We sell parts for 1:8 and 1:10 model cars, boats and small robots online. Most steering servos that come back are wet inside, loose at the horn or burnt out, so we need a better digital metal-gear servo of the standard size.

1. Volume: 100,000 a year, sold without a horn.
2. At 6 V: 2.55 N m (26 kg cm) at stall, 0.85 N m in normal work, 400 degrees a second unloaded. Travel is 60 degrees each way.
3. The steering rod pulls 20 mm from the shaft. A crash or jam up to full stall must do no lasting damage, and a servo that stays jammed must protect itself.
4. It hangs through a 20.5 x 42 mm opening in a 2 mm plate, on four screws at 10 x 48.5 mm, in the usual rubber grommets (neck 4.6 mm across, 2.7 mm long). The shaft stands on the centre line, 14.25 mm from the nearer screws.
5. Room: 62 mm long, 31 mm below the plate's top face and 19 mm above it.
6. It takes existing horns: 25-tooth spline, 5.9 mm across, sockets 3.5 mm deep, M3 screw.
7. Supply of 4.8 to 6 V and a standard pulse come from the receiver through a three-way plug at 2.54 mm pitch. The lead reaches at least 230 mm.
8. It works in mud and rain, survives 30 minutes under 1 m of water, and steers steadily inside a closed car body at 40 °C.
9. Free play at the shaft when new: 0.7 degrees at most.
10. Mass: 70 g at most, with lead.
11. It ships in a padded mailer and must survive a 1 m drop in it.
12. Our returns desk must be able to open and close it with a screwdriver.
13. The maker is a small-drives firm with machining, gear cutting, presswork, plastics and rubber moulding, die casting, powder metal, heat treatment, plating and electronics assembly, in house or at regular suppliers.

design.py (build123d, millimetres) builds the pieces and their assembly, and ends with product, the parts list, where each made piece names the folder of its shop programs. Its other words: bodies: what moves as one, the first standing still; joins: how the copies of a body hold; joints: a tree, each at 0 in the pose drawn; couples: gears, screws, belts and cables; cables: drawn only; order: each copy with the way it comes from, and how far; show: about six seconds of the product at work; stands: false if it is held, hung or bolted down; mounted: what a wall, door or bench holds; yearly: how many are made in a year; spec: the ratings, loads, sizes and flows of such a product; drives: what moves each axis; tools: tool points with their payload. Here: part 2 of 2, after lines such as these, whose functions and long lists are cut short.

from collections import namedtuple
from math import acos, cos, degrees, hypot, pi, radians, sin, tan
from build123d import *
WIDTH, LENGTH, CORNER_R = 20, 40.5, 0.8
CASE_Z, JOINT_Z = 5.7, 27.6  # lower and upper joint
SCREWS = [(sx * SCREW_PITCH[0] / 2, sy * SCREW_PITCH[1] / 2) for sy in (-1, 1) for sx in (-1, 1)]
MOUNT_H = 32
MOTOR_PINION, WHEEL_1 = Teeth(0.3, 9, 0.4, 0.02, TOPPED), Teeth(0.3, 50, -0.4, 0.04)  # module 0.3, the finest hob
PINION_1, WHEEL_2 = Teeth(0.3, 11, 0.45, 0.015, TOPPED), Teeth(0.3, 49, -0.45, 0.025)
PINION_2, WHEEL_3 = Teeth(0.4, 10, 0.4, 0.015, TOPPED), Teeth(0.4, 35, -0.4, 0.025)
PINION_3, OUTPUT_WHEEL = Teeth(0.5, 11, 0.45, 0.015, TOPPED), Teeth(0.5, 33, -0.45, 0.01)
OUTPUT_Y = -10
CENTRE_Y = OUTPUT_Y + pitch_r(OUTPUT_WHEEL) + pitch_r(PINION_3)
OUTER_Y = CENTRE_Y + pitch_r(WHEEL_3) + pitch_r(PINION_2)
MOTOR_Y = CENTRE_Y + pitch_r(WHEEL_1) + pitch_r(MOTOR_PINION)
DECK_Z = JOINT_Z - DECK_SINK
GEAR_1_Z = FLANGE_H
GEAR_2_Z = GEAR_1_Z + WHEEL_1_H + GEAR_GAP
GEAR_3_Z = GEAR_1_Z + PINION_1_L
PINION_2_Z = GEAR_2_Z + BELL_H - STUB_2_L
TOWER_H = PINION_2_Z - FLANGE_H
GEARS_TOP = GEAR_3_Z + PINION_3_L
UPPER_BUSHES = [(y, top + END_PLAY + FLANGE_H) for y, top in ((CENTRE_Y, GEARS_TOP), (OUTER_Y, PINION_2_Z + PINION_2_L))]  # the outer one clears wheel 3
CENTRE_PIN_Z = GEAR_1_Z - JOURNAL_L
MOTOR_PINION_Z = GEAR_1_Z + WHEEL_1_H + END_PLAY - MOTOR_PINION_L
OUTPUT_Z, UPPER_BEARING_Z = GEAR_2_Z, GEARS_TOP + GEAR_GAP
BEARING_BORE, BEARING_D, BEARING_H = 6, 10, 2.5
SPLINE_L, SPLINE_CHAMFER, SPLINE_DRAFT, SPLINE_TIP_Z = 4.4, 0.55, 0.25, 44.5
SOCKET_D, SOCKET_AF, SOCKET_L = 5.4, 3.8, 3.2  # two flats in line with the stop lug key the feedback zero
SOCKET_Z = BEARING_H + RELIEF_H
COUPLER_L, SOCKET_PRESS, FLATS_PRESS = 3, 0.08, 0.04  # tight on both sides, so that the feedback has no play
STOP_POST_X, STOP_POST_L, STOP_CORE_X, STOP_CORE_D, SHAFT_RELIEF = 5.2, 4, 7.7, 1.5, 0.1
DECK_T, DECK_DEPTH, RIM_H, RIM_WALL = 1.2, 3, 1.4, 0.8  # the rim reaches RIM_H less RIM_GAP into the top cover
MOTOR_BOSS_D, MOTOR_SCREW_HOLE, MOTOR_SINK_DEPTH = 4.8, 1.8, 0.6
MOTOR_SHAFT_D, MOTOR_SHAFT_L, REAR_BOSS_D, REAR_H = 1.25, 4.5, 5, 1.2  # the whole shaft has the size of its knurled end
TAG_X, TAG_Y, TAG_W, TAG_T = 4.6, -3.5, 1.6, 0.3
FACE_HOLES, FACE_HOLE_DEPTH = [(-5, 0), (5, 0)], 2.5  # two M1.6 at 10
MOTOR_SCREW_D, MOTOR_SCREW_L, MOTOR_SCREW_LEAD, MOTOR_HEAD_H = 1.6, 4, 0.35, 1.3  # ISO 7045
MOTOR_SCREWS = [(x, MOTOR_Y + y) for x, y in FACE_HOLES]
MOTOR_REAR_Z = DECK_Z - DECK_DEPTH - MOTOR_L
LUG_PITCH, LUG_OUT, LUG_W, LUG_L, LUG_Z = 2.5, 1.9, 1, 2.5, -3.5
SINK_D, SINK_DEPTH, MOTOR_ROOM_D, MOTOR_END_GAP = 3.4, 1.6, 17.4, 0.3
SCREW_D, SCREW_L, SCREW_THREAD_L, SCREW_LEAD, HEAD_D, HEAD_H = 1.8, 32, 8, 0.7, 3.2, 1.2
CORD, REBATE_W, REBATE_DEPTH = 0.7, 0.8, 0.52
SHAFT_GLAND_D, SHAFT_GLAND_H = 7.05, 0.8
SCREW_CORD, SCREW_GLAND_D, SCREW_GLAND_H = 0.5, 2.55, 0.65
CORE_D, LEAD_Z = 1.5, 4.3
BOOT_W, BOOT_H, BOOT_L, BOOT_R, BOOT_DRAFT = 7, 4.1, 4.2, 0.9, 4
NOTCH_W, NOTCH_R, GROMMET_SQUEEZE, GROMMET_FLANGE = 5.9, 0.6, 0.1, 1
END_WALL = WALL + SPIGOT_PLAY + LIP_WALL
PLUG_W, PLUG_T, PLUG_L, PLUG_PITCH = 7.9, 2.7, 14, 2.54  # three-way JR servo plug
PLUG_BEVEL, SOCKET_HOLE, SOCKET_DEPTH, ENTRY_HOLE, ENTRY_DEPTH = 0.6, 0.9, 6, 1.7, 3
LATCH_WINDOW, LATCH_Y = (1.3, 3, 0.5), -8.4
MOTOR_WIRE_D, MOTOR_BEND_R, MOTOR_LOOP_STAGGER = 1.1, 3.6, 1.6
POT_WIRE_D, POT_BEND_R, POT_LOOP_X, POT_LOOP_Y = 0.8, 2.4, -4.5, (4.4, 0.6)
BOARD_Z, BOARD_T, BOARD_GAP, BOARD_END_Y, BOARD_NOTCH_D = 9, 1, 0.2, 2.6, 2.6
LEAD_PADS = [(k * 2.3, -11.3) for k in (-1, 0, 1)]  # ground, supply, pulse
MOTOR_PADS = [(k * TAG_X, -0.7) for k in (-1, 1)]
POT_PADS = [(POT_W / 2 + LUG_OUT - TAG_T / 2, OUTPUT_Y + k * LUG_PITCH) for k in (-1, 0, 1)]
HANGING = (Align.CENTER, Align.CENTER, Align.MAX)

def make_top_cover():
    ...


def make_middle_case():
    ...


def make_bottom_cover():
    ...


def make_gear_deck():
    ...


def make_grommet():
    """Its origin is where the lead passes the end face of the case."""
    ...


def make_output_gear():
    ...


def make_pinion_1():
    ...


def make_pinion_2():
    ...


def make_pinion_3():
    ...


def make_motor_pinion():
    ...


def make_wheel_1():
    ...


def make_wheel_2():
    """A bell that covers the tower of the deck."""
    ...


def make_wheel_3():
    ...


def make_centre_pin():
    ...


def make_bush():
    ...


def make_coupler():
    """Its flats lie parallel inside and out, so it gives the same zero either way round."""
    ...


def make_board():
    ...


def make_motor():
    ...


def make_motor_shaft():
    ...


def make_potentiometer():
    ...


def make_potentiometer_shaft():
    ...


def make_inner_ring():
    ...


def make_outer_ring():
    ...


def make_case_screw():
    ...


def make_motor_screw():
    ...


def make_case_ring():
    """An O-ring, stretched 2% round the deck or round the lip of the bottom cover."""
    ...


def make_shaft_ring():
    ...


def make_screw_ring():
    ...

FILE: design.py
def make_plug():
    """Lies flat; the lead enters at y = 0 and the sockets face -y. Two bevelled corners key it."""
    with BuildPart() as plug:
        with BuildSketch(Plane.XZ) as section:
            Rectangle(PLUG_W, PLUG_T)
            chamfer(section.vertices().group_by(Axis.Y)[-1], PLUG_BEVEL)
        extrude(amount=PLUG_L)
        for face_y, size, depth in ((-PLUG_L, SOCKET_HOLE, SOCKET_DEPTH), (0, ENTRY_HOLE, -ENTRY_DEPTH)):
            with BuildSketch(Plane.XZ.offset(-face_y)):
                with GridLocations(PLUG_PITCH, 0, 3, 1):
                    Rectangle(size, size)
            extrude(amount=-depth, mode=Mode.SUBTRACT)
        with Locations((0, LATCH_Y, PLUG_T / 2)), GridLocations(PLUG_PITCH, 0, 3, 1):
            Box(*LATCH_WINDOW, align=HANGING, mode=Mode.SUBTRACT)
    return plug.part


# ---------------------------------------------------------------- places and wiring

def from_base(x, y, z):
    return x, y, MOUNT_H + z


def on_axis(y, level):
    """A point on the centre line, level above the floor of the deck."""
    return from_base(0, y, DECK_Z + level)


DOWN, UP, FORWARD, BACK, LEFT, RIGHT = (0, 0, -1), (0, 0, 1), (0, -1, 0), (0, 1, 0), (-1, 0, 0), (1, 0, 0)
LEAD_HANG_Y = -LENGTH / 2 - BOOT_L - 3.2 * CORE_D
LEAD_HANG = [(0.9, -0.5, 0.17), (3.5, -10.4, 0.33), (7.4, -22, 0.33)]  # x, height and sideways drift of the middle core
COIL_X, COIL_Y, COIL_RADII = 11, 9, (17.5, 14, 10.5)
PLUG_X = COIL_X - 2 * COIL_RADII[0] + 2 * COIL_RADII[1] - 2 * COIL_RADII[2]
PLUG_Y = 3


def lead_core(k):
    """One core of the lead, from the board to the plug; k is -1, 0 or 1 from left to right."""
    side, (pad_x, pad_y) = k * CORE_D, LEAD_PADS[k + 1]
    way = [(from_base(pad_x, pad_y, BOARD_Z), DOWN),
           (from_base(side, END_WALL + GROMMET_FLANGE - LENGTH / 2, LEAD_Z), FORWARD),
           (from_base(side, -LENGTH / 2 - BOOT_L, LEAD_Z), FORWARD)]
    way += [(from_base(x + side / hypot(1, drift), LEAD_HANG_Y, z + side * drift / hypot(1, drift)), (drift, 0, -1)) for x, z, drift in LEAD_HANG]
    x, floor = COIL_X, CORE_D / 2
    way.append(((x + side, LEAD_HANG_Y + 10, floor), BACK))
    for radius, turn in zip(COIL_RADII, (1, -1, 1)):
        way += [((x + turn * side, turn * COIL_Y, floor), (0, turn, 0)),
                ((x - turn * radius, turn * (COIL_Y + radius + side), floor), (-turn, 0, 0)),
                ((x - turn * (2 * radius + side), turn * COIL_Y, floor), (0, -turn, 0))]
        x -= 2 * turn * radius
    return way + [((PLUG_X - k * PLUG_PITCH, PLUG_Y, PLUG_T / 2), FORWARD)]


def motor_wire(x, y):
    """From the tag on the other side, forward in a rising loop to the pad at x, y. One loop lies outside the other."""
    low, high = MOTOR_REAR_Z - REAR_H / 2, BOARD_Z - MOTOR_BEND_R
    turn_y = y - MOTOR_BEND_R - MOTOR_LOOP_STAGGER * (x > 0)
    way = [(from_base(-x, MOTOR_Y + TAG_Y, low), FORWARD), (from_base(-x, turn_y, low), FORWARD),
           (from_base(0, turn_y - abs(x), (low + high) / 2), (2 * x, 0, high - low)), (from_base(x, turn_y, high), BACK)]
    return way + [(from_base(x, y - MOTOR_BEND_R, high), BACK)] * (x > 0) + [(from_base(x, y, BOARD_Z), UP)]


def pot_wire(x, y):
    """From the lug across the bay under the potentiometer, and back to the pad at x, y."""
    top, end, (out, home) = DECK_Z - DECK_DEPTH + LUG_Z - LUG_L, BOARD_Z + BOARD_T, POT_LOOP_Y
    high, low = top - POT_BEND_R, end + POT_BEND_R
    return [(from_base(x, y, top), DOWN), (from_base(x - POT_BEND_R, y, high), LEFT), (from_base(POT_LOOP_X, y + out, high), LEFT),
            (from_base(POT_LOOP_X - POT_BEND_R, y + (out + home) / 2, (high + low) / 2), (0, home - out, low - high)),
            (from_base(POT_LOOP_X, y + home, low), RIGHT), (from_base(0, y + home, low), RIGHT), (from_base(x - POT_BEND_R, y, low), RIGHT), (from_base(x, y, end), DOWN)]


def cable(diameter, finish, way):
    return {"d": diameter, "finish": finish, "through": [["case", point, direction] for point, direction in way]}


if __name__ == "__main__":
    TO_MOTOR, TO_OUTPUT = (0, 0, 90), (0, 0, -90)  # where a gear's +x points
    FLIPPED, FLIPPED_TO_OUTPUT = (180, 0, 0), (180, 0, 90)
    bush, inner_ring, outer_ring = make_bush(), make_inner_ring(), make_outer_ring()
    case_ring, screw_ring, case_screw, motor_screw = make_case_ring(), make_screw_ring(), make_case_screw(), make_motor_screw()
    assembly = Compound(children=[
        Location(from_base(0, 0, CASE_Z)) * make_middle_case(),  # Middle case-1
        Location(from_base(0, 0, JOINT_Z)) * make_top_cover(),  # Top cover-1
        Location(from_base(0, 0, 0)) * make_bottom_cover(),  # Bottom cover-1
        Location(on_axis(0, 0)) * make_gear_deck(),  # Gear deck-1
        Location(from_base(0, -LENGTH / 2, LEAD_Z)) * make_grommet(),  # Grommet-1
        Location(from_base(0, 0, BOARD_Z)) * make_board(),  # Board-1
        Location(on_axis(MOTOR_Y, -DECK_DEPTH)) * make_motor(),  # Motor-1
        Location(on_axis(MOTOR_Y, -DECK_DEPTH)) * make_motor_shaft(),  # Motor shaft-1
        Location(on_axis(MOTOR_Y, MOTOR_PINION_Z), TO_OUTPUT) * make_motor_pinion(),  # Motor pinion-1
        Location(on_axis(CENTRE_Y, GEAR_1_Z), TO_MOTOR) * make_wheel_1(),  # First wheel-1
        Location(on_axis(CENTRE_Y, GEAR_1_Z), TO_MOTOR) * make_pinion_1(),  # First pinion-1
        Location(on_axis(OUTER_Y, GEAR_2_Z), TO_OUTPUT) * make_wheel_2(),  # Second wheel-1
        Location(on_axis(OUTER_Y, PINION_2_Z), TO_OUTPUT) * make_pinion_2(),  # Second pinion-1
        Location(on_axis(CENTRE_Y, GEARS_TOP), FLIPPED_TO_OUTPUT) * make_wheel_3(),  # Third wheel-1
        Location(on_axis(CENTRE_Y, GEARS_TOP), FLIPPED_TO_OUTPUT) * make_pinion_3(),  # Third pinion-1
        Location(on_axis(OUTPUT_Y, OUTPUT_Z), TO_MOTOR) * make_output_gear(),  # Output gear-1
        Location(on_axis(OUTPUT_Y, OUTPUT_Z + SOCKET_Z + SOCKET_L - COUPLER_L), TO_MOTOR) * make_coupler(),  # Coupler-1
        Location(on_axis(OUTPUT_Y, -DECK_DEPTH)) * make_potentiometer(),  # Potentiometer-1
        Location(on_axis(OUTPUT_Y, -DECK_DEPTH), TO_MOTOR) * make_potentiometer_shaft(),  # Potentiometer shaft-1
        Location(on_axis(CENTRE_Y, CENTRE_PIN_Z)) * make_centre_pin(),  # Centre pin-1
        *[Location(from_base(x, y, DECK_Z - MOTOR_SINK_DEPTH)) * motor_screw for x, y in MOTOR_SCREWS],  # Motor screw
        *[Location(on_axis(y, z)) * bush for y, z in ((CENTRE_Y, 0), (OUTER_Y, TOWER_H))],  # Bush
        *[Location(on_axis(y, z), FLIPPED) * bush for y, z in UPPER_BUSHES],  # Bush
        *[Location(on_axis(OUTPUT_Y, z)) * inner_ring for z in (OUTPUT_Z, UPPER_BEARING_Z)],  # Bearing inner ring
        *[Location(on_axis(OUTPUT_Y, z)) * outer_ring for z in (OUTPUT_Z, UPPER_BEARING_Z)],  # Bearing outer ring
        Location(on_axis(OUTPUT_Y, UPPER_BEARING_Z + BEARING_H + SHAFT_RELIEF + SHAFT_GLAND_H / 2)) * make_shaft_ring(),  # Shaft ring-1
        *[Location(from_base(0, 0, z)) * case_ring for z in (CASE_Z + REBATE_DEPTH / 2, JOINT_Z - REBATE_DEPTH / 2)],  # Case ring
        *[Location(from_base(x, y, SINK_DEPTH + SCREW_GLAND_H / 2)) * screw_ring for x, y in SCREWS],  # Screw ring
        *[Location(from_base(x, y, SINK_DEPTH), FLIPPED) * case_screw for x, y in SCREWS],  # Case screw
        Location((PLUG_X, PLUG_Y, PLUG_T / 2)) * make_plug(),  # Plug-1
    ])

MOTOR = "brushed iron-core DC motor 17 x 21, 6 V, 17800 rpm, stall 13.5 mN m at 4.5 A, knurled shaft, two M1.6 in its face"
POTENTIOMETER = "sealed servo potentiometer 11 mm, 5k linear, 220 deg, flatted shaft 3"
BEARING = "open ball bearing MR106, 6 x 10 x 2.5, greased"
STEEL = "case-hardening steel 16MnCr5"
STALL_TORQUE, WORKING_TORQUE, SPEED, TRAVEL = 2.55, 0.85, 400, 60  # N m, N m, degrees a second, degrees each way

product = {
    "name": "Sealed digital metal-gear servo, 26 kg cm",
    "yearly": 100000,
    "pieces": {
        "Middle case": {"folder": "middle_case", "material": "aluminium 6063-T6", "finish": "#c01018 anodised aluminium"},
        "Top cover": {"folder": "top_cover", "material": "PA6-GF30", "finish": "black plastic"},
        "Bottom cover": {"folder": "bottom_cover", "material": "PA6-GF30", "finish": "black plastic"},
        "Gear deck": {"folder": "gear_deck", "material": "PA6-GF30", "finish": "black plastic"},
        "Grommet": {"folder": "grommet", "material": "rubber NBR", "finish": "black rubber"},
        "Board": {"folder": "board", "material": "FR4", "finish": "green plastic"},
        "Motor pinion": {"folder": "motor_pinion", "material": "brass C360", "finish": "brass"},
        "First wheel": {"folder": "first_wheel", "material": "aluminium 7075-T6", "finish": "aluminium"},
        "First pinion": {"folder": "first_pinion", "material": STEEL, "finish": "steel"},
        "Second wheel": {"folder": "second_wheel", "material": STEEL, "finish": "steel"},
        "Second pinion": {"folder": "second_pinion", "material": STEEL, "finish": "steel"},
        "Third wheel": {"folder": "third_wheel", "material": STEEL, "finish": "steel"},
        "Third pinion": {"folder": "third_pinion", "material": STEEL, "finish": "steel"},
        "Output gear": {"folder": "output_gear", "material": "stainless steel 420", "finish": "stainless steel"},
        "Coupler": {"folder": "coupler", "material": "acetal (POM)", "finish": "white plastic"},
        "Centre pin": {"folder": "centre_pin", "material": "bearing steel 100Cr6", "finish": "steel"},
        "Bush": {"folder": "bush", "material": "brass C360", "finish": "brass"},
        "Motor": {"bought": MOTOR, "material": "steel", "finish": "zinc steel", "grams": 17.6,  # with the mass of its armature
                  "threads": [{"male": False, "d": MOTOR_SCREW_D, "pitch": MOTOR_SCREW_LEAD, "from": [x, y, 0], "to": [x, y, -FACE_HOLE_DEPTH]} for x, y in FACE_HOLES]},
        "Motor screw": {"bought": "ISO7045 M1.6x4", "finish": "zinc steel"},
        "Motor shaft": {"bought": MOTOR, "material": "steel", "finish": "steel", "grams": 0.24},
        "Potentiometer": {"bought": POTENTIOMETER, "material": "PBT-GF30", "finish": "black plastic", "grams": 1.1},
        "Potentiometer shaft": {"bought": POTENTIOMETER, "material": "acetal (POM)", "finish": "black plastic", "grams": 0.1},
        "Bearing inner ring": {"bought": BEARING, "material": "bearing steel 100Cr6", "finish": "steel", "grams": 0.2},
        "Bearing outer ring": {"bought": BEARING, "material": "bearing steel 100Cr6", "finish": "steel", "grams": 0.35},
        "Shaft ring": {"bought": "O-ring 5.8 x 0.7, NBR 70", "material": "rubber NBR", "finish": "black rubber", "grams": 0.01},
        "Case ring": {"bought": "O-ring 34 x 0.7, NBR 70", "material": "rubber NBR", "finish": "black rubber", "grams": 0.05},
        "Screw ring": {"bought": "O-ring 1.7 x 0.5, NBR 70", "material": "rubber NBR", "finish": "black rubber", "grams": 0.01},
        "Case screw": {"bought": "thread-forming pan head screw for plastics 1.8 x 32, thread 8 long, cross recess, stainless A2", "material": "stainless steel 304",
                       "finish": "stainless steel", "grams": 0.65,
                       "threads": [{"male": True, "d": SCREW_D, "pitch": -SCREW_LEAD, "from": [0, 0, SCREW_THREAD_L - SCREW_L], "to": [0, 0, -SCREW_L]}]},
        # The plug is bought crimped on its flat lead (3 x 22 AWG, 260 free, 4 g); the lead is among the cables and isn't weighed
        "Plug": {"bought": "JR servo plug, 3 crimped sockets at 2.54", "material": "PA6", "finish": "black plastic", "grams": 0.5},
    },
    "bodies": {
        "case": ["Middle case-1"],
        "output": ["Output gear-1", "Coupler-1", "Potentiometer shaft-1", "Bearing outer ring-1", "Bearing inner ring-2"],
        "gear 3": ["Third wheel-1", "Third pinion-1", "Centre pin-1"],
        "gear 2": ["Second wheel-1", "Second pinion-1"],
        "gear 1": ["First wheel-1", "First pinion-1"],
        "rotor": ["Motor shaft-1", "Motor pinion-1"],
    },
    "joins": [
        ["Motor pinion-1", "Motor shaft-1", "press"],
        *[[f"{nth} pinion-1", f"{nth} wheel-1", "press"] for nth in ("First", "Second", "Third")],
        ["Centre pin-1", "Third pinion-1", "press"],
        *[[copy, "Output gear-1", "press"] for copy in ("Coupler-1", "Bearing outer ring-1")],
        ["Potentiometer shaft-1", "Coupler-1", "press"],
        *[[copy, "Gear deck-1", "press"] for copy in ("Bush-1", "Bush-2")],
        *[[copy, "Top cover-1", "press"] for copy in ("Bush-3", "Bush-4", "Bearing outer ring-2")],
        ["Potentiometer-1", "Gear deck-1", "snap"],
        *[["Gear deck-1", copy, "press"] for copy in ("Middle case-1", "Top cover-1")],  # on its crush ribs
    ],
    "joints": [
        # the controller limits the output to its travel; the stop lug has 30 degrees more each way
        {"name": "output", "type": "hinge", "on": "case", "moves": "output", "at": on_axis(OUTPUT_Y, UPPER_BEARING_Z), "axis": UP, "range": [-TRAVEL, TRAVEL]},
        {"name": "gear 3", "type": "hinge", "on": "case", "moves": "gear 3", "at": on_axis(CENTRE_Y, GEAR_3_Z), "axis": UP},
        {"name": "gear 2", "type": "hinge", "on": "case", "moves": "gear 2", "at": on_axis(OUTER_Y, PINION_2_Z), "axis": UP},
        {"name": "gear 1", "type": "hinge", "on": "case", "moves": "gear 1", "at": on_axis(CENTRE_Y, GEAR_1_Z), "axis": UP},
        {"name": "rotor", "type": "hinge", "on": "case", "moves": "rotor", "at": on_axis(MOTOR_Y, -DECK_DEPTH), "axis": UP},
    ],
    "couples": [
        {"follows": "gear 3", "drive": "output", "ratio": -OUTPUT_WHEEL.count / PINION_3.count, "between": ["Third pinion-1", "Output gear-1"]},
        {"follows": "gear 2", "drive": "gear 3", "ratio": -WHEEL_3.count / PINION_2.count, "between": ["Second pinion-1", "Third wheel-1"]},
        {"follows": "gear 1", "drive": "gear 2", "ratio": -WHEEL_2.count / PINION_1.count, "between": ["First pinion-1", "Second wheel-1"]},
        {"follows": "rotor", "drive": "gear 1", "ratio": -WHEEL_1.count / MOTOR_PINION.count, "between": ["Motor pinion-1", "First wheel-1"]},
    ],
    # Grease: synthetic lithium-soap EP grease with MoS2, NLGI 1, 0.12 g in all, on the steps that the order names. It gives a friction of 0.1 or less.
    # Behind lead and bridge the motor stalls at 4.3 A and 12.9 mN m: x 260 x 77% at that friction, less the shaft ring's drag, is 2.55 N m.
    # Turning the idle train it makes 17,300 rpm: 400 degrees a second.
    "drives": [{"joint": "output", "by": ["Motor-1", "Motor shaft-1"], "rated": WORKING_TORQUE, "peak": STALL_TORQUE, "speed": SPEED, "brake": False}],
    "tools": [{"on": "Output gear-1", "at": from_base(0, OUTPUT_Y, SPLINE_TIP_Z), "payload_kg": 4.3}],
    # Supply: 4.8 to 6 V from the receiver, 4.3 A at stall, by the red and brown cores to J1; the pulse by the orange core to U1.
    # 3.3 V, 10 mA, from regulator U2 for controller U1 and the potentiometer.
    # Motor: H-bridge Q1 to Q4 (10 A), two wires from J2; a shunt tells U1 of a stall. Potentiometer: three wires to RV1, its wiper to U1.
    # There is no brake and no stop button: the host cuts the supply.
    "cables": [
        *[cable(CORE_D, finish, lead_core(k)) for k, finish in ((-1, "#5a3430 plastic"), (0, "#d8281e plastic"), (1, "#f5a020 plastic"))],
        *[cable(MOTOR_WIRE_D, "red plastic", motor_wire(*pad)) for pad in MOTOR_PADS],
        *[cable(POT_WIRE_D, "red plastic", pot_wire(*pad)) for pad in POT_PADS],
    ],
    "order": [
        {"put": ["Middle case-1"]},
        {"group": "deck", "steps": [
            {"put": ["Gear deck-1"]},
            {"put": ["Bush-1", "Bush-2"], "from": UP, "travel": 10},  # grease their bores and flanges
            {"put": ["Potentiometer-1", "Potentiometer shaft-1"], "from": DOWN, "travel": 20},  # centred, with its three wires on
            {"group": "first gear", "steps": [{"put": ["First wheel-1"]}, {"put": ["First pinion-1"], "from": UP, "travel": 5}]},
            {"put": ["@first gear"], "path": [[0, 0, 0.6], [20, 0, 0]]},  # grease its bore, ends and teeth
            {"group": "motor", "steps": [
                {"put": ["Motor-1", "Motor shaft-1"]},
                {"put": ["Motor pinion-1"], "from": UP, "travel": 6}]},
            {"put": ["@motor"], "from": DOWN, "travel": 10},  # its tags toward the potentiometer
            {"put": ["Motor screw-1", "Motor screw-2"], "from": UP, "travel": 10}]},
        {"put": ["@deck"], "from": UP, "travel": 30},  # pressed down onto the ledges; the wires hang out below
        {"group": "second gear", "steps": [{"put": ["Second wheel-1"]}, {"put": ["Second pinion-1"], "from": UP, "travel": 8}]},
        {"put": ["@second gear"], "from": UP, "travel": 12},
        {"group": "output gear", "steps": [
            {"put": ["Output gear-1"]},
            {"put": ["Coupler-1"], "from": DOWN, "travel": 8},
            {"put": ["Bearing outer ring-1", "Bearing inner ring-1"], "from": DOWN, "travel": 5}]},
        # A post of the fixture backs the potentiometer through the open bay. Turned half round, the stop lug would keep gear 3 out.
        {"put": ["@output gear"], "from": UP, "travel": 12},
        {"group": "third gear", "steps": [
            {"put": ["Third wheel-1"]},
            {"put": ["Third pinion-1"], "from": DOWN, "travel": 5},
            {"put": ["Centre pin-1"], "from": UP, "travel": 14}]},
        {"put": ["@third gear"], "from": UP, "travel": 16},  # then grease all teeth
        {"put": ["Case ring-2"], "from": UP, "travel": 20},
        {"group": "top", "steps": [
            {"put": ["Top cover-1"]},
            {"put": ["Bush-3", "Bush-4", "Shaft ring-1"], "from": DOWN, "travel": 15},  # grease all three
            {"put": ["Bearing outer ring-2", "Bearing inner ring-2"], "from": DOWN, "travel": 15}]},
        {"put": ["@top"], "from": UP, "travel": 20},
        {"group": "bottom", "steps": [
            {"put": ["Bottom cover-1"]},
            # one harness: the plug's lead is threaded through the grommet and soldered to the board, and so are the motor's wires
            {"put": ["Board-1", "Grommet-1", "Plug-1"], "from": UP, "travel": 10},
            {"put": ["Case ring-1"], "from": UP, "travel": 10}]},  # it passes over the board, so the lead runs through it
        # With this group beside the case, the potentiometer's wires are soldered to the board and the motor's to its tags; they fold as it closes.
        {"put": ["@bottom"], "from": DOWN, "travel": 15},
        *[step for n in (1, 2, 3, 4) for step in (
            {"group": f"screw {n}", "steps": [{"put": [f"Case screw-{n}"]}, {"put": [f"Screw ring-{n}"], "from": UP, "travel": 35}]},
            {"put": [f"@screw {n}"], "from": DOWN, "travel": 35})],
    ],
    "show": [
        {"move": {"output": TRAVEL}, "seconds": 1.2},
        {"move": {"output": -TRAVEL}, "seconds": 2},
        {"move": {"output": TRAVEL / 2}, "seconds": 1.6},
        {"move": {"output": 0}, "seconds": 1.2},
    ],
    "stands": False,
    "mounted": ["Top cover-1"],
    "spec": {"grams": 57, "volts": 6, "mates": [["Output gear-1", "M3"]], "loads": [{"joint": "output", "newton_metres": STALL_TORQUE}]},
}
